Prison escorts, courts and secure hospitals need to move people on foot who may run or kick. They ask for cable cuffs: a pair of ratchet ankle cuffs joined for good by a cable, with two keys.

One officer fits them, often in poor light, kneeling in front of the wearer. Both cuffs must then open toward the officer with their keyholes upward. A cuff pushed shut by mistake must be ready again without a key. Once fitted, it must be possible to lock a cuff so that it cannot tighten on the leg. One thin strip pushed in beside the teeth must not free it. The tether must not wind up or chafe, and must wipe clean. The cuffs meet sweat, rain and disinfectant.

Officers already carry the common handcuff key: barrel 3.5 mm, bore 2 mm, bit about 3 mm long standing out about 2 mm. It must open these cuffs.

We are a metal goods firm with turning, assembly, welding and press shops. Our suppliers cover plating, castings, forgings, plastic and metal moulding, wire forms, heat treatment, machining, powder parts, laser cutting, rope and fasteners.

| Item | Target or limit |
|---|---|
| Volume | 20,000 sets a year |
| Inside girth, locked | from 210 mm or less to 260 mm or more |
| Step between locked sizes | 5 mm or less |
| Tether, over its end fittings | 450 to 600 mm |
| Thickness of a cuff over everything | 15 mm or less |
| Mass with keys | 700 g or less |
| Proof load, along the tether and across a locked cuff | 2,220 N, as for service leg irons, without parting or opening |
| Push to close | 20 N or less |
| Factory cost | 25 euros a set or less |

**Design reasoning**

**1. Where the 2,220 N goes**

There are two cases. Along the tether, the pull runs through rope, end fitting, swivel, case and fixed arm to the pivot. Across a cuff, the ankle pulls at the middle of the loop, 42 mm from the pivot. The teeth sit near 84.8 mm, so they take 2,220 × 42 / 84.8 = 1,100 N and the pivot takes the other 1,120 N: about 1,110 N at each end of the bow.

**2. A bow that never meets a stop**

A hinged bow with a closing stop is simpler, but a cuff shut by mistake then needs a key. I let the bow pass right through and come round again. The fixed arm must therefore be two plates with a gap, and the case becomes a flat stack: cheek 2 mm, spacer 2.5, partition 1, spacer 2.5, cheek 2. That is 10 mm, or 13 mm over the rivet heads.

A cast case with a milled lock pocket would need fewer layers, but every one of 40,000 pockets would need machining. Pressed plates leave the die with their holes and sockets finished. The cost aim settles it.

**3. Girth and step**

Arm and bow are half circles of 35 mm inside radius, 220 mm together. Each degree of swing changes the girth by (77 + 7) × π/180 = 1.47 mm, at the tail's inside and the hub.

- Teeth 3° apart give steps of 4.4 mm.
- Twenty-two teeth in a row, and the shoulder behind them, hold from 291 mm down to 185 mm.
- All three teeth of a pawl are in mesh from 282 to 199 mm, which covers the girths asked for.

The bow is C45 steel, 14 mm wide and 5.7 mm thick. An ankle's pull bends it to 1,110 × 42 / (5.7 × 14² / 6) = 250 MPa. The arm's two cheeks see about 360 MPa.

**4. Finding and keeping the mesh**

The hub has 0.06 mm of end play on 13 mm pads, so the tail can sag 0.06 / 13 × 82 = 0.4 mm. Its faces taper by 1 mm each to find the gap. Raised dents in both cheeks run in grooves of the bow and stop it after 0.2 mm if it is drawn away from the pawls. The teeth overlap by 1.25 mm.

**5. Two pawls against one strip**

One wide pawl would be as strong and save parts, but a single strip lifts it. I split the teeth into two rows, each with its own pawl and spring. The partition's edge runs between the rows.

Each pawl rocks on a round heel in a socket of its spacer. Under load its toe butts against the spacer nearly in line with the teeth, so the pawl is pressed rather than bent. The steep flanks are undercut by 10°, which draws the pawl in.

**6. One keyhole, and a left and a right hand**

With keyholes in both faces and the key's post on the partition, one cuff would serve both legs. But a key from one side would then reach only one pawl. I rivet the post into a blind rear cheek. Its collar stops the key where the bit overlaps each pawl by 0.95 mm.

With the tether between the legs and both keyholes up, identical cuffs would open one forward and one backward. So they are mirror images. Only the cheeks are handed; all other pieces serve both cuffs.

**7. Stopping the cuff from tightening**

A peg on the key slides a lock bar 3.2 mm. A hump then stands 0.2 mm above a lug on each pawl, far less than the 1.25 mm of mesh, so the bow moves neither way. The pawl springs also press on a cusp under the bar and hold it at either end, though not yet against a hard rap. The key turned one way pushes the bar back; turned the other way it lifts the pawls.

**8. A tether that cannot wind up**

A stock 5 mm galvanised rope, PVC coated to 6 mm, breaks at about 14.7 kN. That leaves room for worn strands. A steel sleeve is swaged on each end and welded to a ring. A swivel slides round the ring and spins in the case. Its neck sees 2,220 / 24.6 = 90 MPa, and the sides of its eye 2,220 / 16.7 = 133 MPa.

The ring is the weak link. Its 3.5 mm wire at 9.5 mm mean radius sees 2,220 × 9.5 / π / 4.21 = 1,590 MPa, and yields near 1,200. It collapses only near 4 × (1,200 × 3.5³ / 6) / 9.5 = 3.6 kN. I accept a slight set at proof: the brief rules out only parting and opening, and thicker wire needs a larger eye and swivel.

**9. Making 20,000 sets**

- **Cheeks and spacers:** blanked from 16MnCr5 strip and case hardened. They need one thickness and webs no narrower than it.
- **Partition:** blanked from 1 mm spring steel.
- **Bow:** blanked from 6 mm strip, teeth broached, faces and grooves milled, hardened, hub ground. Teeth and grooves are concentric with the pivot.
- **Pawls and lock bar:** pressed from powder, sintered and hardened. Each is one outline of even thickness, so the fine shape costs no machining.
- **Springs:** 0.4 mm strip formed on a multi-slide, bend radii of four thicknesses.
- **Pivot rivet and key post:** cold headed from soft C10C, so that their ends can be spun over.
- **Swivel:** headed from 23MnB4, neck turned, eye drilled, hardened.
- **Ring:** bent from 23MnB4 wire, closed through the swivel and butt welded.
- **Sleeve:** sawn from mild steel tube, soft enough to swage.
- **Key:** metal injection moulded in 42CrMo4 and hardened.
- **Bought:** rope, and eight DIN 660 rivets, 2.5 mm.

Nickel protects the outside, and oil the lock.

**10. Putting it together**

1. Close each ring through its swivel, weld it, weld on the sleeve, then harden and plate the unit.
2. Strip the rope, swage both sleeves on and proof pull the tether. The jacket would not stand the plating bath, so this comes after it.
3. Press the key post into the rear cheek and spin it over.
4. Stand the case rivets and pivot rivet in the rear cheek as dowels.
5. Add the first spacer, lock bar, pawl and spring.
6. Slide the partition between the bow's tooth rows and lay both on.
7. Add the second spacer, pawl and spring, then the swivel. Oil the lock.
8. Fit the front cheek, set the rivets, and try both locks with both keys.

**11. Against the brief**

| Target | Verdict |
|---|---|
| 20,000 sets a year | Not shown: dies, moulds and heading suit the number, but the hours in our shops have to be worked out |
| Girth 210 to 260 mm | Met: 185 to 291 mm |
| Step 5 mm | Met: 4.4 mm |
| Tether 450 to 600 mm | Met: about 530 mm over the rings |
| Thickness 15 mm | Met: 13 mm over the rivet heads |
| Mass 700 g | Met: designed at 600 g; the pieces may add up to some 630 g |
| Proof 2,220 N | To be tested: should hold without parting, but the rings take a set |
| Push 20 N | To be tested: estimated 8 N |
| Common key | Met for the sizes given: 3.8 mm keyhole, 1.8 mm post. The post needs a bore 5.25 mm deep, to be tested on keys in service |
| One strip must not free it | To be tested: the second pawl should still hold |
| Shut by mistake, ready without a key | Met: the bow passes right through |
| Both open toward the officer, keyholes up | Met: a left and a right cuff |
| One officer, poor light | To be tested: the tail finds its gap, but the key must find keyhole and slot by feel |
| Lock against tightening | Not yet met: 0.2 mm of lift left, but a hard rap can undo the lock |
| Tether must not wind up | Met: a swivel at each end |
| Tether must wipe clean and not chafe | The smooth PVC jacket wipes clean; chafing to be tested, as is dirt in each sleeve's 2 mm drain hole, which may need sealing after swaging |
| Sweat, rain, disinfectant | To be tested: nickel and oil protect the cuffs, but nothing is sealed |
| Cost 25 euros | Not costed; pressed plates, powder parts and shared pieces serve it |

The weak spots:

- With the whole tether pull on the pivot, the arms may also take a slight set. Alone they would see 2,220 × 47.5 / 130.7 = 807 MPa; the shut bow shares the load once its grooves meet the dents.
- At the first and last clicks, outside the girths asked for, one tooth of each pawl carries the load. With one pawl lifted by a strip, the other is estimated to hold only 1.5 kN at the first click. The buyer must say if that is enough there; if not, the pawls need stronger teeth.
- A hard rap end-on can undo the double lock, and the cuff can then tighten on the leg. Before any cuff is released, the lock bar must be made to stay put under such raps, and be tested with them and with the common key. How to hold it has still to be worked out. Stiffer pawl springs would also make the cuff harder to push shut, so the bar probably needs a catch of its own, which the peg and the bit free before they move the bar. The model doesn't have this change yet: it still shows the lock bar that a hard rap can undo.
- Swaging after plating may craze the nickel on the sleeves. This has to be tried in salt spray; if they rust, they need a coat of lacquer after swaging.
- The open mouth is about 70 mm, so large ankles go in narrow side first. This has to be tried on ankles of 260 mm; if they don't pass, the arm needs a wider mouth.

design.py (build123d, millimetres) builds the pieces and their assembly, and ends with product, the parts list, where each made piece names the folder of its shop programs. Its other words: bodies: what moves as one, the first standing still; joins: how the copies of a body hold; joints: a tree, each at 0 in the pose drawn; after: joints that move first; holds_by: the pair that keeps a setting, or hand, or load; lifted: off the floor for this move; stops: copies that meet at the end of a range; followers: pushed along until they touch; springs: their two ends; order: each copy with the way it comes from, and how far; show: about six seconds of the product at work; slack: loose by nature, but captive; beside: lies by the product; bends: pressed aside as the other moves; yearly: how many are made in a year; spec: the ratings, loads, sizes and flows of such a product.

FILE: design.py
"""Two swing-through ratchet cuffs with double locks, joined by a coated wire rope, and two keys."""
from math import cos, degrees, radians, sin, tan

from build123d import *


# The pieces of a cuff share one origin: the pivot, on the middle plane, with +Y toward the swivel.
CHEEK_T, SPACER_T, PARTITION_T, PLAY = 2, 2.5, 1, 0.15
GAP = 2 * SPACER_T + PARTITION_T
CASE_T = GAP + 2 * CHEEK_T
LAYERS = [side * (SPACER_T + PARTITION_T) / 2 for side in (-1, 1)]  # one for each tooth row, with a spacer, a pawl and a spring
INSIDE_R, ARM_W = 35, 14
OUTSIDE_R, MIDDLE_R = INSIDE_R + ARM_W, INSIDE_R + ARM_W / 2
ARM_ANGLE, BOW_ANGLE = 97.5, 100  # from the pivot to the centres of the arm and of the shut bow

# Cheeks; the cuffs are a left and a right hand, with keyhole and slot in the front. Outlines are corners (x, y, radius).
TOP, FLANK_ANGLE, THROAT_RUN, THROAT_R = 107.5, 143, 18.5, 85
CASE = [(-31.6, 88.4, 25), (-30.2, 107.2, 6), (-18.5, 105.6, 22), (-11, TOP, 12), (11, TOP, 12), (18.5, 105.6, 22),
        (30.6, 107.2, 6.5), (31.3, 92, 25), (36.3, 79.3, 7.3), (29.8, 72.6, 7.3)]
SWIVEL_Y, WINDOW, CORNER_R = 103.5, (8.5, 2.8), 0.5
RIVETS = [(side * x, y) for x, y in ((10, SWIVEL_Y), (26, 88)) for side in (-1, 1)]
RIVET_D, RIVET_HEAD_D, RIVET_HEAD_H, RIVET_PLAY = 2.5, 4.4, 1.5, 0.1  # DIN 660 2.5 x 14, of which 4 mm make the closing head
SLOT_AT, SLOT = (-14.5, 98), (5.5, 3)
POST_AT, KEYHOLE_D, KEYHOLE_W, KEYHOLE_REACH = (16.5, 92.5), 3.8, 2, 4.4  # the bearing for the 3.5 barrel of the standard handcuff key
RIB_W, RIB_FROM, RIB_TO, DENT_R, DENT_W = 6, 129, 259.5, 81.7, 2
RIB_H, DENT_H = 1.1, 0.8
ROLL_R = 0.5  # the dies roll over the edges of outline, keyhole, slot and dents
DENTS = [(90, 9.5), (75.3, 3.5)]  # middle and span, in degrees about the pivot

# Bow; teeth, tail and grooves are concentric with the pivot
TIP_R, ROOT_R, TAIL_R, TAIL_END, TAIL_ROUND = 85.5, 84.1, 77, 137.5, 2.5
FIRST_TOOTH, PITCH, UNDERCUT, CREST, VALLEY = 132, 3, 10, 0.2, 0.6  # degrees
NOTCH_ANGLE, NOTCH_R, ROOT_FILLET, TIP_FILLET = 38.5, 3, 0.3, 0.15
GROOVE_R, GROOVE_W = 81.6, 2.6  # its outer flank runs 0.2 from the dents, which hold the teeth in mesh
BOW_T, TEETH, GROOVE_H = GAP - 2 * PLAY, 22, 0.9
LAST_TOOTH = FIRST_TOOTH - TEETH * PITCH
SPLIT_W, SPLIT_R = 2, 84  # groove between the two tooth rows
LEAD_L, LEAD_H = 7.5, 1  # both faces of the tail taper, to find the gap between the cheeks
HUB_D, HUB_T = 13, GAP - 0.06  # ground pads that keep the open bow in its plane
PIVOT_HEAD_D = 5.6
PIVOT_D, JOURNAL_D, TENON_D, PIVOT_HEAD_H = 6, 5.85, 3.5, 1.3

# Frame: two spacers and the partition between them
FRAME_R, BLADE_R, BLADE_FROM, FRAME_END = 86.2, 84.7, 70, -34
ROOF, CHANNEL_H = 99, 2.5
HEEL_AT, HEEL_R, TOE_R = (-18.5, 89.8), 2.8, 38.8
UPPER_LIP, LOWER_LIP_X, LEDGE = (-15, 92.1), -16.1, (21.9, 87.2)
BAR_ROOM, KEY_ROOM_R = (-2, 94.5, 21.5), 4.3  # in the partition: left, bottom and width

# Key post, riveted into the rear cheek
POST_D = 1.8
POST_TOP, POST_SEAT, POST_GRIP, POST_HEAD_D, POST_HEAD_H = 3.6, 2, 0.1, 3.2, 0.7

# Pawls and lock bar
PAWL_T, BAR_W, EDGE_R, WALL = SPACER_T - 0.2, GAP - 0.5, 0.3, 1.5
PAWL_TOOTH, PAWL_TEETH, BACKLASH, DROP, LIFT = 81, 3, 0.17, 0.6, 4  # degrees, but for the count
NECK_TOP, NECK_UNDER, BELLY, SEAT_Y, SEAT_PAD, HOLLOW, PAWL_BACK = 91.3, 88.3, (-11, 86.6), 90.4, 1.5, 0.5, 92
GULLET, GULLET_R, BUTT = 0.8, 0.5, (-9, -7)  # the teeth's round roots; the toe's bearing face, in degrees about the heel
TOE = [(20, 87.6), (21.6, 87.6), (21.6, 89.1), (19.3, 89.1), (17.6, 86.5), (15.3, 86.5)]  # cranked, to stay under the keyway between clicks
LUG_X, LUG_W, LUG_TOP, LUG_GAP = 8.8, 2.2, 95.3, 0.2
NOSE_X, NOSE_Y, NOSE_TOP, MOUTH_X, MOUTH_Y = 14.1, 90.7, 92.4, 12, 88.5
BAR_X, BAR_L, BAR_H, TRAVEL, FINGER_X, FINGER_Y = -15, 37, 1.6, 3.2, 14.8, 95.1
CUSP_ANGLE = 35  # of each flank, from the upright
BAR_UNDER = ROOF - 0.05 - BAR_H

# Hairpin spring: leg, loop, upper leg, and a crest with two like ramps that is the bar's detent
SPRING_T, SPRING_R, SPRING_X, SPRING_LEG = 0.4, 1.6, -10.5, 13
LOOP_BACK, UPPER_LEG, RAMP_L, SPRING_TIP = 0.5, 9.6, 0.5, 1
RAMP_ANGLE, PRELOAD = 45, 13  # free, the loop stands PRELOAD degrees wider
SPRING_BENDS = [(90, LOOP_BACK), (90, UPPER_LEG), (-RAMP_ANGLE, RAMP_L), (2 * RAMP_ANGLE, SPRING_TIP)]  # each with the straight after it
BEND_R, LOOP_R = SPRING_R + SPRING_T / 2, SPRING_R + SPRING_T

# Swivel, ring, sleeve and cable
FOOT_D, FOOT_H, COLLAR_D, COLLAR_H, EYE_T, EYE_Y = 8, 2.5, 9.5, 4, 3.5, 116
NECK_D, NECK_H, EYE_D = 5.6, 3, 4.5
FOOT_Y = SWIVEL_Y - FOOT_H / 2
RING_R, WIRE_D = 9.5, 3.5
SEAM_AT = 58  # degrees from the sleeve, where a pull hardly bends the ring: its butt weld, trimmed flush
SLEEVE_END, SWAGE_L, SWAGE_W = 39.5, 22, 13.2
SWAGE_X = SLEEVE_END - SWAGE_L
SLEEVE_TIP = [(RING_R, 11, 4.2), (13.5, 11.5, 9.4), (SWAGE_X, 13, 8.8)]  # x, width, height
BEAD_D, BEAD_SPAN = 4.6, 64
CABLE_D, BULGE_D, BULGE_L, BULGE_TAPER = 6, 7.4, 14, 4.5  # the swage pushes the jacket up at each mouth
TUBE_D, TUBE_WALL, SWAGE_D, FOLD_T, JACKET_IN, ROPE_IN = 11, 2, 8.4, 3.4, 3, 26
SQUEEZED_D = 4.2  # the 5 mm rope as swaged
DRAIN_X, DRAIN_D = 14.5, 2  # in the underside: lets oil and plating baths out, and shows that the rope is home

# Key: barrel, bore and bit of the standard handcuff key
BARREL_D, BARREL_L = 3.5, 26.5
BORE_D, BORE_L = 2, 5.5
BIT_R, BIT_T, BIT_FROM, BIT_TO = 3.9, 1.5, 0.1, 3.2
GRIP_X, GRIP_D, GRIP_HOLE, GRIP_T = 31.5, 15, 8.5, 2
BOSS_D, BOSS_L, PEG_D, KEY_L = 3.2, 3.4, 1.8, 45.5

LEVEL = CASE_T / 2 + RIVET_HEAD_H
ENDS = [((-135, 24.3), 69.5, -44.5, 132, 0), ((105, -82), 72.5, 197, 6.5, 180)]
CABLE_RUN = [(-91.5, 108, 5), (-25, 148, 3.2), (61, 136.5, 3.2), (116, 72, 3.2), (126.5, 9, 5)]
KEYS = [((-73.5, -123.5, 1.75), -33.5, 0, 5.5), ((-79, -135.7, 1.75), -25, 1.8, 13)]  # tip, direction, pitch, roll


def polar(r, angle, about=(0, 0)):
    return about[0] + r * cos(radians(angle)), about[1] + r * sin(radians(angle))


ARM_AT, BOW_AT = polar(MIDDLE_R, ARM_ANGLE), polar(MIDDLE_R, BOW_ANGLE)
RAMP_AT = (SPRING_X + UPPER_LEG, SEAT_Y + SPRING_T / 2 + 3 * BEND_R + LOOP_BACK)  # centres of the spring's last two bends
DETENT_AT = polar(RAMP_L, RAMP_ANGLE, polar(2 * BEND_R, RAMP_ANGLE - 90, RAMP_AT))
RINGS = [Location((*centre, LEVEL), (0, 0, sleeve)) for centre, sleeve, *_ in ENDS]
CUFFS = [Pos(*polar(RING_R, eye, centre), LEVEL) * Rot(Z=cuff - 90) * Rot(Y=roll) * Pos(Y=-EYE_Y) for centre, _, eye, cuff, roll in ENDS]


def rounded(corners):
    """A face from corners (x, y, radius)."""
    with BuildSketch() as face:
        with BuildLine():
            FilletPolyline([c[:2] for c in corners], radius=[c[2] for c in corners], close=True)
        make_face()
    return face.sketch


def sharp(sketch):
    """The corners of a sketch's outline that are not yet round."""
    edges = sketch.face().outer_wire().order_edges()
    return [sketch.vertices().sort_by_distance(a @ 1)[0] for a, b in zip(edges, [*edges[1:], edges[0]]) if (a % 1).get_angle(b % 0) > 20]


def teeth(first, count, lift=0, turn=0, gullet=0):
    """Corners of ratchet teeth, anticlockwise from the foot of the first steep flank; the undercut draws the pawl in under load.
    In the pawl each steep flank runs on into a round gullet."""
    hook = degrees((TIP_R - ROOT_R) * tan(radians(UNDERCUT)) / ROOT_R)
    crest = [(TIP_R + gullet, -hook * gullet / (TIP_R - ROOT_R), GULLET_R)] if gullet else [(TIP_R, 0, TIP_FILLET), (TIP_R, CREST, TIP_FILLET)]
    form = [(ROOT_R, hook, ROOT_FILLET), *crest, (ROOT_R, PITCH + hook - VALLEY, 0)]
    return [(*polar(r + lift, first + k * PITCH + angle - turn), radius) for k in range(count) for r, angle, radius in form]


def cheek_outline():
    flank, throat = polar(OUTSIDE_R, FLANK_ANGLE, ARM_AT), polar(INSIDE_R, ARM_ANGLE, ARM_AT)
    corners = [*CASE, (*polar(THROAT_RUN, ARM_ANGLE - 90, throat), THROAT_R)]
    with BuildSketch() as outline:
        with BuildLine():
            FilletPolyline([flank, *(c[:2] for c in corners), throat], radius=[c[2] for c in corners])
            CenterArc(ARM_AT, OUTSIDE_R, FLANK_ANGLE, ARM_ANGLE + 180 - FLANK_ANGLE)
            CenterArc((0, 0), ARM_W / 2, ARM_ANGLE + 180, 180)
            CenterArc(ARM_AT, INSIDE_R, ARM_ANGLE, 180)
        make_face()
    return outline.sketch


def cheek_blank(front):
    with BuildSketch() as blank:
        add(cheek_outline())
        Circle((TENON_D + RIVET_PLAY) / 2, mode=Mode.SUBTRACT)
        with Locations(RIVETS):
            Circle((RIVET_D + RIVET_PLAY) / 2, mode=Mode.SUBTRACT)
        with Locations((0, SWIVEL_Y)):
            RectangleRounded(*WINDOW, CORNER_R, mode=Mode.SUBTRACT)
        with Locations(POST_AT):
            Circle((KEYHOLE_D if front else POST_SEAT) / 2, mode=Mode.SUBTRACT)
        if front:
            with Locations(POST_AT):
                RectangleRounded(KEYHOLE_W, KEYHOLE_REACH, CORNER_R, align=(Align.CENTER, Align.MAX), mode=Mode.SUBTRACT)
            with Locations(SLOT_AT):
                SlotOverall(*SLOT, mode=Mode.SUBTRACT)
    return blank.sketch


def rib(face):
    """The round rib along the arm, as it stands on the face at that height."""
    crown = (RIB_W ** 2 / 4 + RIB_H ** 2) / (2 * RIB_H)
    radius, z = crown - (CASE_T / 2 - face), CASE_T / 2 + RIB_H - crown
    with BuildPart() as bead:
        for angle, turn in ((RIB_FROM, 180), (RIB_TO, 0)):
            with Locations(Location((*polar(MIDDLE_R, angle, ARM_AT), z), (0, 0, angle + turn))):
                Sphere(radius, arc_size3=180, align=None)
        with BuildSketch(Plane((*ARM_AT, z), polar(1, RIB_FROM), polar(1, RIB_FROM - 90))):
            with Locations((MIDDLE_R, 0)):
                Circle(radius)
        revolve(axis=Axis((*ARM_AT, 0), (0, 0, 1)), revolution_arc=RIB_TO - RIB_FROM)
        split(bisect_by=Plane.XY.offset(face))
    return bead.part


def dents(face):
    """The two guides that run in the bow's side groove, half sheared from the face at that height."""
    with BuildPart() as guides:
        with BuildSketch(Plane.XY.offset(face)):
            for middle, span in DENTS:
                SlotArc(Edge.make_circle(DENT_R, start_angle=middle - span / 2, end_angle=middle + span / 2), DENT_W)
        extrude(amount=-DENT_H)
    return guides.part


def cheek(front):
    with BuildPart() as plate:
        with BuildSketch(Plane.XY.offset(GAP / 2)):
            add(cheek_blank(front))
        extrude(amount=CHEEK_T)
        add(dents(CASE_T / 2), mode=Mode.SUBTRACT)
        face = plate.faces().sort_by(Axis.Z)[-1]
        rolled = [polar(DENT_R, middle) for middle, _ in DENTS] + ([POST_AT, SLOT_AT] if front else [])
        openings = [face.inner_wires().sort_by_distance((*centre, CASE_T / 2))[0] for centre in rolled]
        fillet([edge for wire in (face.outer_wire(), *openings) for edge in wire.edges()], ROLL_R)
        add([rib(CASE_T / 2), dents(GAP / 2)])
        add(rib(GAP / 2), mode=Mode.SUBTRACT)
    return plate.part


def make_front_cheek():
    return cheek(front=True)


def make_rear_cheek():
    return mirror(cheek(front=False), Plane.YZ)


def make_right_front_cheek():
    return mirror(cheek(front=True), Plane.YZ)


def make_right_rear_cheek():
    return cheek(front=False)


def rack():
    return teeth(LAST_TOOTH, TEETH + 1)[1:-1]


def bow_outline(rim):
    """The bar, with those corners along its toothed arc."""
    notch, throat, tail = polar(OUTSIDE_R, NOTCH_ANGLE, BOW_AT), polar(TAIL_R, BOW_ANGLE), polar(TAIL_R, FIRST_TOOTH + PITCH)
    corners = [*rim, *((*polar(r, TAIL_END), TAIL_ROUND) for r in (GROOVE_R, TAIL_R))]
    with BuildSketch() as outline:
        with BuildLine():
            CenterArc(BOW_AT, OUTSIDE_R, BOW_ANGLE - 180, NOTCH_ANGLE + 180 - BOW_ANGLE)
            FilletPolyline([notch, *(c[:2] for c in corners), tail], radius=[c[2] for c in corners])
            RadiusArc(tail, throat, TAIL_R)
            CenterArc(BOW_AT, INSIDE_R, BOW_ANGLE - 180, 180)
            CenterArc((0, 0), ARM_W / 2, BOW_ANGLE, 180)
        make_face()
        fillet(outline.vertices().sort_by_distance(notch)[0], NOTCH_R)
    return outline.sketch


def make_bow():
    with BuildPart() as bow:
        add(bow_outline(rack()))
        extrude(amount=BOW_T / 2, both=True)
        Cylinder(HUB_D / 2, HUB_T)
        Hole(PIVOT_D / 2)
        with BuildSketch(Plane.YZ.rotated((0, 0, TAIL_END)).offset(GROOVE_R)):
            Polygon((-LEAD_L, BOW_T / 2), (0, BOW_T / 2 - LEAD_H), (0, BOW_T / 2), align=None)
            mirror(about=Plane.XZ)
        extrude(amount=ARM_W / 2, both=True, mode=Mode.SUBTRACT)
        with BuildSketch(Plane.XZ):
            with Locations((GROOVE_R, BOW_T / 2), (GROOVE_R, -BOW_T / 2)):
                Rectangle(GROOVE_W, 2 * GROOVE_H)
            with Locations((SPLIT_R, 0)):
                Rectangle(ARM_W, SPLIT_W, align=(Align.MIN, Align.CENTER))
        revolve(revolution_arc=180, axis=Axis.Z, mode=Mode.SUBTRACT)
    return bow.part


def frame_plate(inner_r, room, mouth):
    """The wall round the lock, flush with the cheeks and open toward the bow."""
    with BuildSketch() as frame:
        add(cheek_outline())
        with Locations((FRAME_END, 0)):
            Rectangle(2 * OUTSIDE_R, 2 * TOP, align=Align.MIN, mode=Mode.INTERSECT)
        Circle(inner_r, mode=Mode.SUBTRACT)
        add(room, mode=Mode.SUBTRACT)
        with Locations((0, SWIVEL_Y)):  # slot for the swivel's foot and neck
            Rectangle(*WINDOW, mode=Mode.SUBTRACT)
            Rectangle(mouth, TOP, align=(Align.CENTER, Align.MIN), mode=Mode.SUBTRACT)
        fillet(sharp(frame), CORNER_R)
        with Locations(RIVETS):
            Circle((RIVET_D + RIVET_PLAY) / 2, mode=Mode.SUBTRACT)
    return frame.sketch


def spacer_blank():
    """Its room has a socket for the pawl's heel, a wall that the toe butts under load, a ledge on top of it, and a channel for bar and peg."""
    floor, (x, y), peg = ROOF - CHANNEL_H, HEEL_AT, SLOT_AT[0] - SLOT[0] / 2
    with BuildSketch() as room:
        Polygon((TOE_R, 0), (TOE_R, floor), (UPPER_LIP[0], floor), UPPER_LIP, (x, NECK_TOP + 2 * PLAY),
                (LOWER_LIP_X, y), (LOWER_LIP_X, 0), align=None)
        with Locations(HEEL_AT):
            Circle(TOE_R + PLAY, mode=Mode.INTERSECT)
            Circle(HEEL_R + PLAY)
        with Locations(LEDGE):
            Rectangle(LEDGE[0], floor - LEDGE[1], align=(Align.MAX, Align.MIN))
        with Locations((peg, floor)):
            Rectangle(BAR_X + BAR_L + TRAVEL - peg, CHANNEL_H, align=Align.MIN)
    return frame_plate(FRAME_R, room.sketch, NECK_D + 2 * PLAY)


def make_spacer():
    with BuildPart() as spacer:
        add(spacer_blank())
        extrude(amount=SPACER_T / 2, both=True)
    return spacer.part


def partition_blank():
    """It parts the two pawls and guides the bar. Its edge runs between the tooth rows, and begins only where the cheeks have centred the bow."""
    (left, bottom, width), floor = BAR_ROOM, BAR_UNDER - PLAY
    with BuildSketch() as room:
        with Locations((BAR_X, floor)):
            Rectangle(BAR_L + TRAVEL, ROOF - floor, align=Align.MIN)
        with Locations((left, bottom)):
            Rectangle(width, ROOF - bottom, align=Align.MIN)
        with Locations(POST_AT):
            Circle(KEY_ROOM_R)
        fillet(sharp(room), CORNER_R)
        with Locations(polar(BLADE_R, BLADE_FROM)):
            Rectangle(ARM_W, ARM_W, align=(Align.MIN, Align.MAX))
    return frame_plate(BLADE_R, room.sketch, WINDOW[0])  # no lips: cheek windows and spacers take the swivel's pull


def make_partition():
    with BuildPart() as partition:
        add(partition_blank())
        extrude(amount=PARTITION_T / 2, both=True)
    return partition.part


def pawl_outline():
    """Heel, three teeth, a toe that butts in line with them, the nose that a quarter turn of the key lifts, the lug that the bar blocks,
    and the spring's seat: a shoulder at the tip of its leg, a hollow for the leg to flex into, and a hook that holds its loop down."""
    x, seat, lip = HEEL_AT[0], SPRING_X + SPRING_LEG + PLAY, SPRING_X + EDGE_R
    loop, over = SPRING_X - LOOP_R, SEAT_Y + 2 * LOOP_R + LOOP_BACK + PLAY
    row = teeth(PAWL_TOOTH - PITCH, PAWL_TEETH + 1, PLAY, BACKLASH, GULLET)[2:-1]
    toe = [polar(TIP_R + PLAY, PAWL_TOOTH - PITCH), *(polar(TOE_R, angle, HEEL_AT) for angle in BUTT)]
    back = [*TOE, (MOUTH_X, MOUTH_Y), (MOUTH_X, NOSE_Y), (NOSE_X, NOSE_Y), (NOSE_X, NOSE_TOP), (LUG_X + LUG_W, NOSE_TOP),
            (LUG_X + LUG_W, LUG_TOP), (LUG_X, LUG_TOP), (LUG_X, PAWL_BACK), (seat, PAWL_BACK)]
    bed = [(seat, SEAT_Y, PLAY), (seat - SEAT_PAD, SEAT_Y, 0), ((lip + seat) / 2, SEAT_Y - HOLLOW, SPRING_LEG), (lip, SEAT_Y, 0)]
    hook = [(loop, SEAT_Y, LOOP_R), (loop, over, LOOP_R), (lip + PLAY, over, EDGE_R), (lip + PLAY, over + WALL, EDGE_R),
            (loop - WALL, over + WALL, LOOP_R + WALL), (loop - WALL, NECK_TOP, CORNER_R)]
    with BuildSketch() as outline:
        add(rounded([(x, NECK_TOP, 0), (x, NECK_UNDER, 0), (BELLY[0] - HEEL_R, NECK_UNDER, HEEL_R), (*BELLY, HEEL_R), *row[::-1],
                     *((*p, 0) for p in toe), *((*p, EDGE_R) for p in back), *bed, *hook]))
        with Locations(HEEL_AT):
            Circle(HEEL_R)
        fillet(sharp(outline), EDGE_R)
    return outline.sketch


def make_pawl():  # one for each tooth row, so that a shim under one leaves the other locked
    with BuildPart() as pawl:
        add(pawl_outline())
        extrude(amount=PAWL_T / 2, both=True)
    return pawl.part


def bar_outline():
    """The peg pushes its end until the hump stands over the pawls' lugs; the key's bit pushes it back by the finger.
    Its cusp snaps over the springs' crests, whose ramps then press it against one end of its channel or the other."""
    x, y = polar(LOOP_R + EDGE_R, 90 + RAMP_ANGLE, DETENT_AT)
    point = y - EDGE_R / sin(radians(CUSP_ANGLE))
    half = (BAR_UNDER - point) * tan(radians(CUSP_ANGLE))
    with BuildSketch() as outline:
        with Locations((BAR_X, BAR_UNDER)):
            RectangleRounded(BAR_L, BAR_H, CORNER_R, align=Align.MIN)
        Polygon((x - half, BAR_UNDER), (x, point), (x + half, BAR_UNDER), align=None)
        for left, foot in ((LUG_X - TRAVEL, LUG_TOP + LUG_GAP), (FINGER_X - LUG_W, FINGER_Y)):
            with Locations((left, foot)):
                Rectangle(LUG_W, BAR_UNDER - foot, align=Align.MIN)
        fillet(sharp(outline), EDGE_R)
    return outline.sketch


def make_lock_bar():
    with BuildPart() as bar:
        add(bar_outline())
        extrude(amount=BAR_W / 2, both=True)
    return bar.part


def make_spring():
    with BuildPart() as spring:
        with BuildLine():
            leg = Line((SPRING_X + SPRING_LEG, SEAT_Y + SPRING_T / 2), (SPRING_X, SEAT_Y + SPRING_T / 2))
            for angle, run in SPRING_BENDS:
                bend = JernArc(leg @ 1, leg % 1, BEND_R, -angle)
                leg = Line(bend @ 1, bend @ 1 + bend % 1 * run)
        with BuildSketch(Plane.YZ.offset(SPRING_X + SPRING_LEG)):
            with Locations((SEAT_Y + SPRING_T / 2, 0)):
                Rectangle(SPRING_T, PAWL_T)
        sweep()
    return spring.part

def post_shank():
    """Collar and pin. The key stands on the collar with its bit across both pawls."""
    collar = -(BIT_FROM + BIT_TO) / 2
    with BuildPart() as shank:
        with BuildSketch(Plane.XZ):
            add(rounded([(0, -GAP / 2, 0), (BARREL_D / 2, -GAP / 2, 0), (BARREL_D / 2, collar, EDGE_R), (POST_D / 2, collar, 0),
                         (POST_D / 2, POST_TOP, CORNER_R), (0, POST_TOP, 0)]))
        revolve(axis=Axis.Z)
    return shank.part


def make_key_post():
    tenon = (POST_SEAT + POST_GRIP) / 2
    with BuildPart() as post:
        add(post_shank())
        with BuildSketch(Plane.XZ):
            with BuildLine():
                TangentArc((0, -CASE_T / 2 - POST_HEAD_H), (POST_HEAD_D / 2, -CASE_T / 2), tangent=(1, 0))
                Polyline((POST_HEAD_D / 2, -CASE_T / 2), (tenon, -CASE_T / 2), (tenon, -GAP / 2), (0, -GAP / 2), (0, -CASE_T / 2 - POST_HEAD_H))
            make_face()
        revolve(axis=Axis.Z)
    return post.part


def riveted(shank_d, head_d, head_h, shoulder_d=None):
    """A rivet as set, from the front of the case down, with a domed head on each cheek."""
    shoulder = [(shank_d / 2, -CHEEK_T), (shoulder_d / 2, -CHEEK_T)] if shoulder_d else []
    with BuildPart() as rivet:
        with BuildSketch(Plane.XZ):
            with BuildLine():
                TangentArc((0, head_h), (head_d / 2, 0), tangent=(1, 0))
                Polyline((head_d / 2, 0), (shank_d / 2, 0), *shoulder, ((shoulder_d or shank_d) / 2, -CASE_T / 2), (0, -CASE_T / 2), (0, head_h))
            make_face()
        revolve(axis=Axis.Z)
        mirror(about=Plane.XY.offset(-CASE_T / 2))
    return rivet.part


def make_pivot_rivet():  # its shoulder holds the cheeks off the bow
    return riveted(TENON_D, PIVOT_HEAD_D, PIVOT_HEAD_H, JOURNAL_D)


def make_case_rivet():
    return riveted(RIVET_D, RIVET_HEAD_D, RIVET_HEAD_H)


def make_swivel():
    collar, eye = FOOT_H + NECK_H, EYE_Y - FOOT_Y
    with BuildPart() as swivel:
        with BuildSketch(Plane.XZ):
            with BuildLine():
                Polyline((0, eye + COLLAR_D / 2), (0, 0), (FOOT_D / 2, 0), (FOOT_D / 2, FOOT_H), (NECK_D / 2, FOOT_H),
                         (NECK_D / 2, collar), (COLLAR_D / 2, collar), (COLLAR_D / 2, eye))
                CenterArc((0, eye), COLLAR_D / 2, 0, 90)
            make_face()
        revolve(axis=Axis.Z)
        with Locations(*[(side * (EYE_T + COLLAR_D) / 2, 0, collar + COLLAR_H) for side in (-1, 1)]):
            Box(COLLAR_D, 2 * COLLAR_D, eye, align=(Align.CENTER, Align.CENTER, Align.MIN), mode=Mode.SUBTRACT)
        with Locations(Plane.YZ * Pos(0, eye)):
            Hole(EYE_D / 2)
    return swivel.part


def hoop(wire_d, start, span):
    """A round ring about the origin, or part of one."""
    with BuildPart() as ring:
        with BuildSketch(Plane.XZ.rotated((0, 0, start))):
            with Locations((RING_R, 0)):
                Circle(wire_d / 2)
        revolve(axis=Axis.Z, revolution_arc=span)
    return ring.part


def make_ring():
    return hoop(WIRE_D, SEAM_AT, 360)


def make_sleeve():
    """Along +X from the centre of its ring: the tip is closed on the ring and welded, the rest swaged into a barrel with two folds."""
    with BuildPart() as sleeve:
        for x, width, height in SLEEVE_TIP:
            with BuildSketch(Plane.YZ.offset(x)):
                Ellipse(width / 2, height / 2)
        loft()
        with BuildSketch(Plane.YZ.offset(SWAGE_X)) as swaged:
            Circle(SWAGE_D / 2)
            SlotOverall(SWAGE_W, FOLD_T)
            fillet(sharp(swaged), CORNER_R)
        extrude(amount=SWAGE_L)
        add(hoop(BEAD_D, -BEAD_SPAN / 2, BEAD_SPAN))
        add(make_ring(), mode=Mode.SUBTRACT)
        with Locations(Plane.YZ.offset(SLEEVE_END)):
            CounterBoreHole(SQUEEZED_D / 2, CABLE_D / 2, JACKET_IN, ROPE_IN + 1)
        with BuildSketch():
            with Locations((DRAIN_X, 0)):
                Circle(DRAIN_D / 2)
        extrude(amount=-TUBE_D, mode=Mode.SUBTRACT)
    return sleeve.part


def make_cable():
    mouths = [Plane(ring * Location(Plane.YZ.offset(SLEEVE_END))) for ring in RINGS]
    with BuildPart() as cable:
        with BuildLine():
            Spline(mouths[0].origin, *CABLE_RUN, mouths[1].origin, tangents=(mouths[0].z_dir, -mouths[1].z_dir), tangent_scalars=(1, 1))
        with BuildSketch(mouths[0]):
            Circle(CABLE_D / 2)
        sweep()
        with BuildSketch(*mouths):
            Circle(BULGE_D / 2)
        extrude(amount=BULGE_L, taper=BULGE_TAPER)
        for d, length in ((CABLE_D, JACKET_IN), (SQUEEZED_D, ROPE_IN)):  # stripped ends
            with BuildSketch(*mouths):
                Circle(d / 2)
            extrude(amount=-length)
    return cable.part


def make_key():
    boss = GRIP_X + GRIP_D / 2
    with BuildPart() as key:
        with BuildSketch():
            with Locations((GRIP_X, 0)):
                Circle(GRIP_D / 2)
                Circle(GRIP_HOLE / 2, mode=Mode.SUBTRACT)
        extrude(amount=GRIP_T / 2, both=True)
        fillet(key.edges().filter_by(GeomType.CIRCLE), EDGE_R)
        with BuildSketch():
            add(rounded([(0, 0, 0), (BARREL_L, 0, 0), (BARREL_L, BARREL_D / 2, BARREL_D / 2 - EDGE_R), (0, BARREL_D / 2, 0)]))
            add(rounded([(boss, 0, 0), (KEY_L, 0, 0), (KEY_L, PEG_D / 2, EDGE_R), (boss, PEG_D / 2, 0)]))
            with Locations((boss, 0)):
                RectangleRounded(BOSS_L, BOSS_D, BOSS_D / 2 - EDGE_R)
            split(bisect_by=Plane.XZ, keep=Keep.BOTTOM)
        revolve(axis=Axis.X)
        with Locations((BIT_FROM, 0, 0)):
            Box(BIT_TO - BIT_FROM, BIT_R, BIT_T, align=(Align.MIN, Align.MAX, Align.CENTER))
        with Locations(Plane.ZY):
            Hole(BORE_D / 2, BORE_L)
    return key.part


if __name__ == "__main__":
    bow, spacer, partition, pawl, bar, spring = make_bow(), make_spacer(), make_partition(), make_pawl(), make_lock_bar(), make_spring()
    pivot, rivet, post = make_pivot_rivet(), make_case_rivet(), make_key_post()
    swivel, ring, sleeve, key = make_swivel(), make_ring(), make_sleeve(), make_key()
    assembly = Compound(children=[
        make_cable(),  # Cable-1
        *[place * sleeve for place in RINGS],  # Sleeve
        *[place * ring for place in RINGS],  # Ring
        *[cuff * Pos(Y=FOOT_Y) * Rot(X=-90) * swivel for cuff in CUFFS],  # Swivel
        CUFFS[0] * make_front_cheek(),  # Front cheek-1
        CUFFS[0] * Rot(Y=180) * make_rear_cheek(),  # Rear cheek-1
        CUFFS[1] * Rot(Y=180) * make_right_front_cheek(),  # Right front cheek-1
        CUFFS[1] * make_right_rear_cheek(),  # Right rear cheek-1
        *[Pos(Z=z) * cuff * spacer for cuff in CUFFS for z in LAYERS],  # Spacer
        *[cuff * partition for cuff in CUFFS],  # Partition
        *[Pos((cuff * Pos(POST_AT)).position) * post for cuff in CUFFS],  # Key post
        *[Pos((cuff * Pos(hole)).position) * Rot(X=180) * Pos(Z=CASE_T / 2) * rivet for cuff in CUFFS for hole in RIVETS],  # Case rivet
        *[cuff * Pos(Z=CASE_T / 2) * pivot for cuff in CUFFS],  # Pivot rivet
        *[cuff * bow for cuff in CUFFS],  # Bow
        *[Pos(Z=z) * cuff * pawl for cuff in CUFFS for z in LAYERS],  # Pawl
        *[cuff * bar for cuff in CUFFS],  # Lock bar
        *[Pos(Z=z) * cuff * spring for cuff in CUFFS for z in LAYERS],  # Spring
        *[Pos(tip) * Rot(Z=turn) * Rot(Y=-pitch) * Rot(X=roll) * key for tip, turn, pitch, roll in KEYS],  # Key
    ])


def at(n, x, y, z=0):
    """A point of cuff n, in the product; z is upward."""
    return list((Pos(Z=z) * CUFFS[n - 1] * Pos(x, y)).position)


def way(n, x, y, z):
    return list((CUFFS[n - 1] * Pos(x, y, z)).position - CUFFS[n - 1].position)


def made(name, material, finish="nickel", **more):
    return {name: {"folder": name.lower().replace(" ", "_"), "material": material, "finish": finish, **more}}


def case_rivets(n):
    return [f"Case rivet-{len(RIVETS) * (n - 1) + k + 1}" for k in range(len(RIVETS))]


def drop(*copies, side=1):
    return {"put": list(copies), "from": [0, 0, side], "travel": 20}


def end_steps(n):
    """The ring is closed through the swivel and butt welded; the sleeve is then welded on."""
    return {"group": f"end {n}", "steps": [{"put": [f"Ring-{n}"]}, {"put": [f"Swivel-{n}"], "along": f"Ring-{n}"},
                                           {"put": [f"Sleeve-{n}"], "from": [*polar(1, ENDS[n - 1][1]), 0], "travel": 20}]}


def cuff_steps(n):
    """The rivets stand in the rear cheek as dowels, and the lock is stacked on them layer by layer."""
    rear, front = ([drop(f"Pawl-{k}"), drop(f"Spring-{k}")] for k in (2 * n - 1, 2 * n))
    return {"group": f"cuff {n}", "steps": [
        {"put": [REAR[n]]}, drop(f"Key post-{n}"), drop(*case_rivets(n), side=-1), drop(f"Pivot rivet-{n}"),
        drop(f"Spacer-{2 * n - 1}"), drop(f"Lock bar-{n}"), *rear,
        {"group": f"middle {n}", "steps": [{"put": [f"Bow-{n}"]}, {"put": [f"Partition-{n}"], "from": way(n, 0, 1, 0), "travel": 20}]},
        drop(f"@middle {n}"), drop(f"Spacer-{2 * n}"), *front]}


BOTH = (1, 2)
FRONT, REAR = {1: "Front cheek-1", 2: "Right front cheek-1"}, {1: "Rear cheek-1", 2: "Right rear cheek-1"}
PAWLS = [(n, 2 * n - 1 + k, z) for n in BOTH for k, z in enumerate(LAYERS)]  # cuff, copy, height
PROOF = 2220  # newtons, along the cable and across a cuff, held without parting, as by service leg irons; the rings take a slight set from 1500
STRAIGHT = {f"ring {n}": (sleeve - eye) % 360 - 180 for n, (_, sleeve, eye, *_) in zip(BOTH, ENDS)}

product = {
    "name": "Cable cuffs",
    "yearly": 20000,
    "pieces": {
        **made("Front cheek", "case-hardening steel 16MnCr5"), **made("Rear cheek", "case-hardening steel 16MnCr5"),
        **made("Right front cheek", "case-hardening steel 16MnCr5"), **made("Right rear cheek", "case-hardening steel 16MnCr5"),
        **made("Spacer", "case-hardening steel 16MnCr5"), **made("Partition", "spring steel"),
        **made("Bow", "steel C45"), **made("Pawl", "sintered steel", "blackened steel"), **made("Lock bar", "sintered steel", "steel"),
        **made("Spring", "spring steel", "blackened steel", flexible=True),
        **made("Key post", "cold-heading steel C10C", set=True), **made("Pivot rivet", "cold-heading steel C10C", set=True),
        **made("Swivel", "bolt steel 23MnB4"), **made("Ring", "bolt steel 23MnB4"), **made("Sleeve", "mild steel S235", set=True),
        **made("Key", "alloy steel 42CrMo4"),
        "Case rivet": {"bought": f"RIVET {RIVET_D}x{CASE_T:g}", "finish": "nickel"},  # named as set, by its grip
        "Cable": {"bought": "galvanised wire rope 6x7, 5 mm, PVC coated to 6 mm", "finish": "black plastic", "material": "steel", "grams": 52},
    },
    "bodies": {"tether": ["Cable-1", "Sleeve-1", "Sleeve-2", "Ring-1", "Ring-2"], **{name: copies for n in BOTH for name, copies in {
        f"swivel {n}": [f"Swivel-{n}"],
        f"case {n}": [FRONT[n], REAR[n], f"Spacer-{2 * n - 1}", f"Spacer-{2 * n}", f"Partition-{n}", f"Key post-{n}", f"Pivot rivet-{n}", *case_rivets(n)],
        f"bow {n}": [f"Bow-{n}"], f"bar {n}": [f"Lock bar-{n}"]}.items()},
        **{f"pawl {k}": [f"Pawl-{k}", f"Spring-{k}"] for _, k, _ in PAWLS}},
    "joins": [join for n in BOTH for join in (
        [f"Sleeve-{n}", "Cable-1", "crimp"],
        [f"Ring-{n}", f"Sleeve-{n}", "weld"],  # TIG
        [f"Key post-{n}", REAR[n], "press"], [f"Key post-{n}", REAR[n], "stake"],
        [f"Pivot rivet-{n}", FRONT[n], "stake"], [f"Pivot rivet-{n}", REAR[n], "stake"])],
    "joints": [*(joint for n in BOTH for joint in (
        {"name": f"ring {n}", "type": "hinge", "on": "tether", "moves": f"swivel {n}", "at": list(RINGS[n - 1].position), "axis": [0, 0, 1], "slack": True},
        {"name": f"swivel {n}", "type": "hinge", "on": f"swivel {n}", "moves": f"case {n}", "at": at(n, 0, SWIVEL_Y), "axis": way(n, 0, 1, 0),
         "after": STRAIGHT, "lifted": True, "holds_by": "hand"},
        # The bow goes all round in the closing sense only, back while the key lifts the pawls, and neither way when double locked
        {"name": f"bow {n}", "type": "hinge", "on": f"case {n}", "moves": f"bow {n}", "at": at(n, 0, 0), "axis": way(n, 0, 0, 1),
         "after": STRAIGHT, "holds_by": [f"Pawl-{2 * n}", f"Bow-{n}"]},
        {"name": f"double lock {n}", "type": "slide", "on": f"case {n}", "moves": f"bar {n}", "at": at(n, 0, SLOT_AT[1]), "axis": way(n, 1, 0, 0),
         "range": [0, TRAVEL], "holds_by": [f"Spring-{2 * n}", f"Lock bar-{n}"]})),
        *({"name": f"pawl {k}", "type": "hinge", "on": f"case {n}", "moves": f"pawl {k}", "at": at(n, *HEEL_AT, z), "axis": way(n, 0, 0, 1),
           "range": [-DROP, LIFT]} for n, k, z in PAWLS)],
    "stops": [*({"joint": f"pawl {k}", "at": end, "between": [f"Pawl-{k}", stop]} for n, k, _ in PAWLS
                for end, stop in ((-DROP, f"Spacer-{k}"), (LIFT, f"Lock bar-{n}"))),
              *({"joint": f"double lock {n}", "at": end, "between": [f"Lock bar-{n}", f"Partition-{n}"]} for n in BOTH for end in (0, TRAVEL))],
    "followers": [{"joint": f"pawl {k}", "between": [f"Pawl-{k}", f"Bow-{n}"], "toward": -1} for n, k, _ in PAWLS],
    # Each spring is held in its pawl and presses the bar up against the case; the bar's cusp bends its crest aside as it passes
    "bends": [[f"Spring-{k}", f"Lock bar-{n}"] for n, k, _ in PAWLS],
    "springs": [{"copy": f"Spring-{k}", "from": [f"pawl {k}", at(n, SPRING_X + SPRING_LEG, SEAT_Y, z)],
                 "to": [f"case {n}", at(n, *polar(LOOP_R, 90 + RAMP_ANGLE, DETENT_AT), z)]} for n, k, z in PAWLS],
    "beside": ["Key-1", "Key-2"],
    "order": [*map(end_steps, BOTH), *map(cuff_steps, BOTH),  # the tether is swaged and proof pulled before it goes into the cuffs
              {"put": ["Cable-1"]}, *[{"put": [f"@end {n}"], "from": [*polar(-1, ENDS[n - 1][1]), 0], "travel": 35} for n in BOTH],
              *[step for n in BOTH for step in (drop(f"@cuff {n}", side=-1), drop(FRONT[n]))], *[drop(f"Key-{n}") for n in BOTH]],
    "show": [
        {"move": STRAIGHT, "seconds": 1},
        {"move": {f"bow {n}": 300 for n in BOTH}, "seconds": 2.5},
        {"move": {f"bow {n}": 360 for n in BOTH}, "seconds": 2, "steady": True},
        {"move": {f"double lock {n}": TRAVEL for n in BOTH}, "seconds": 0.5}],
    "spec": {"grams": 600, "loads": [{"on": "Pivot rivet-1", "newtons": PROOF, "way": way(1, 0, -1, 0), "at": at(1, 0, 0)},
                                     {"joint": "bow 1", "newton_metres": PROOF * MIDDLE_R / 1000}]},
}
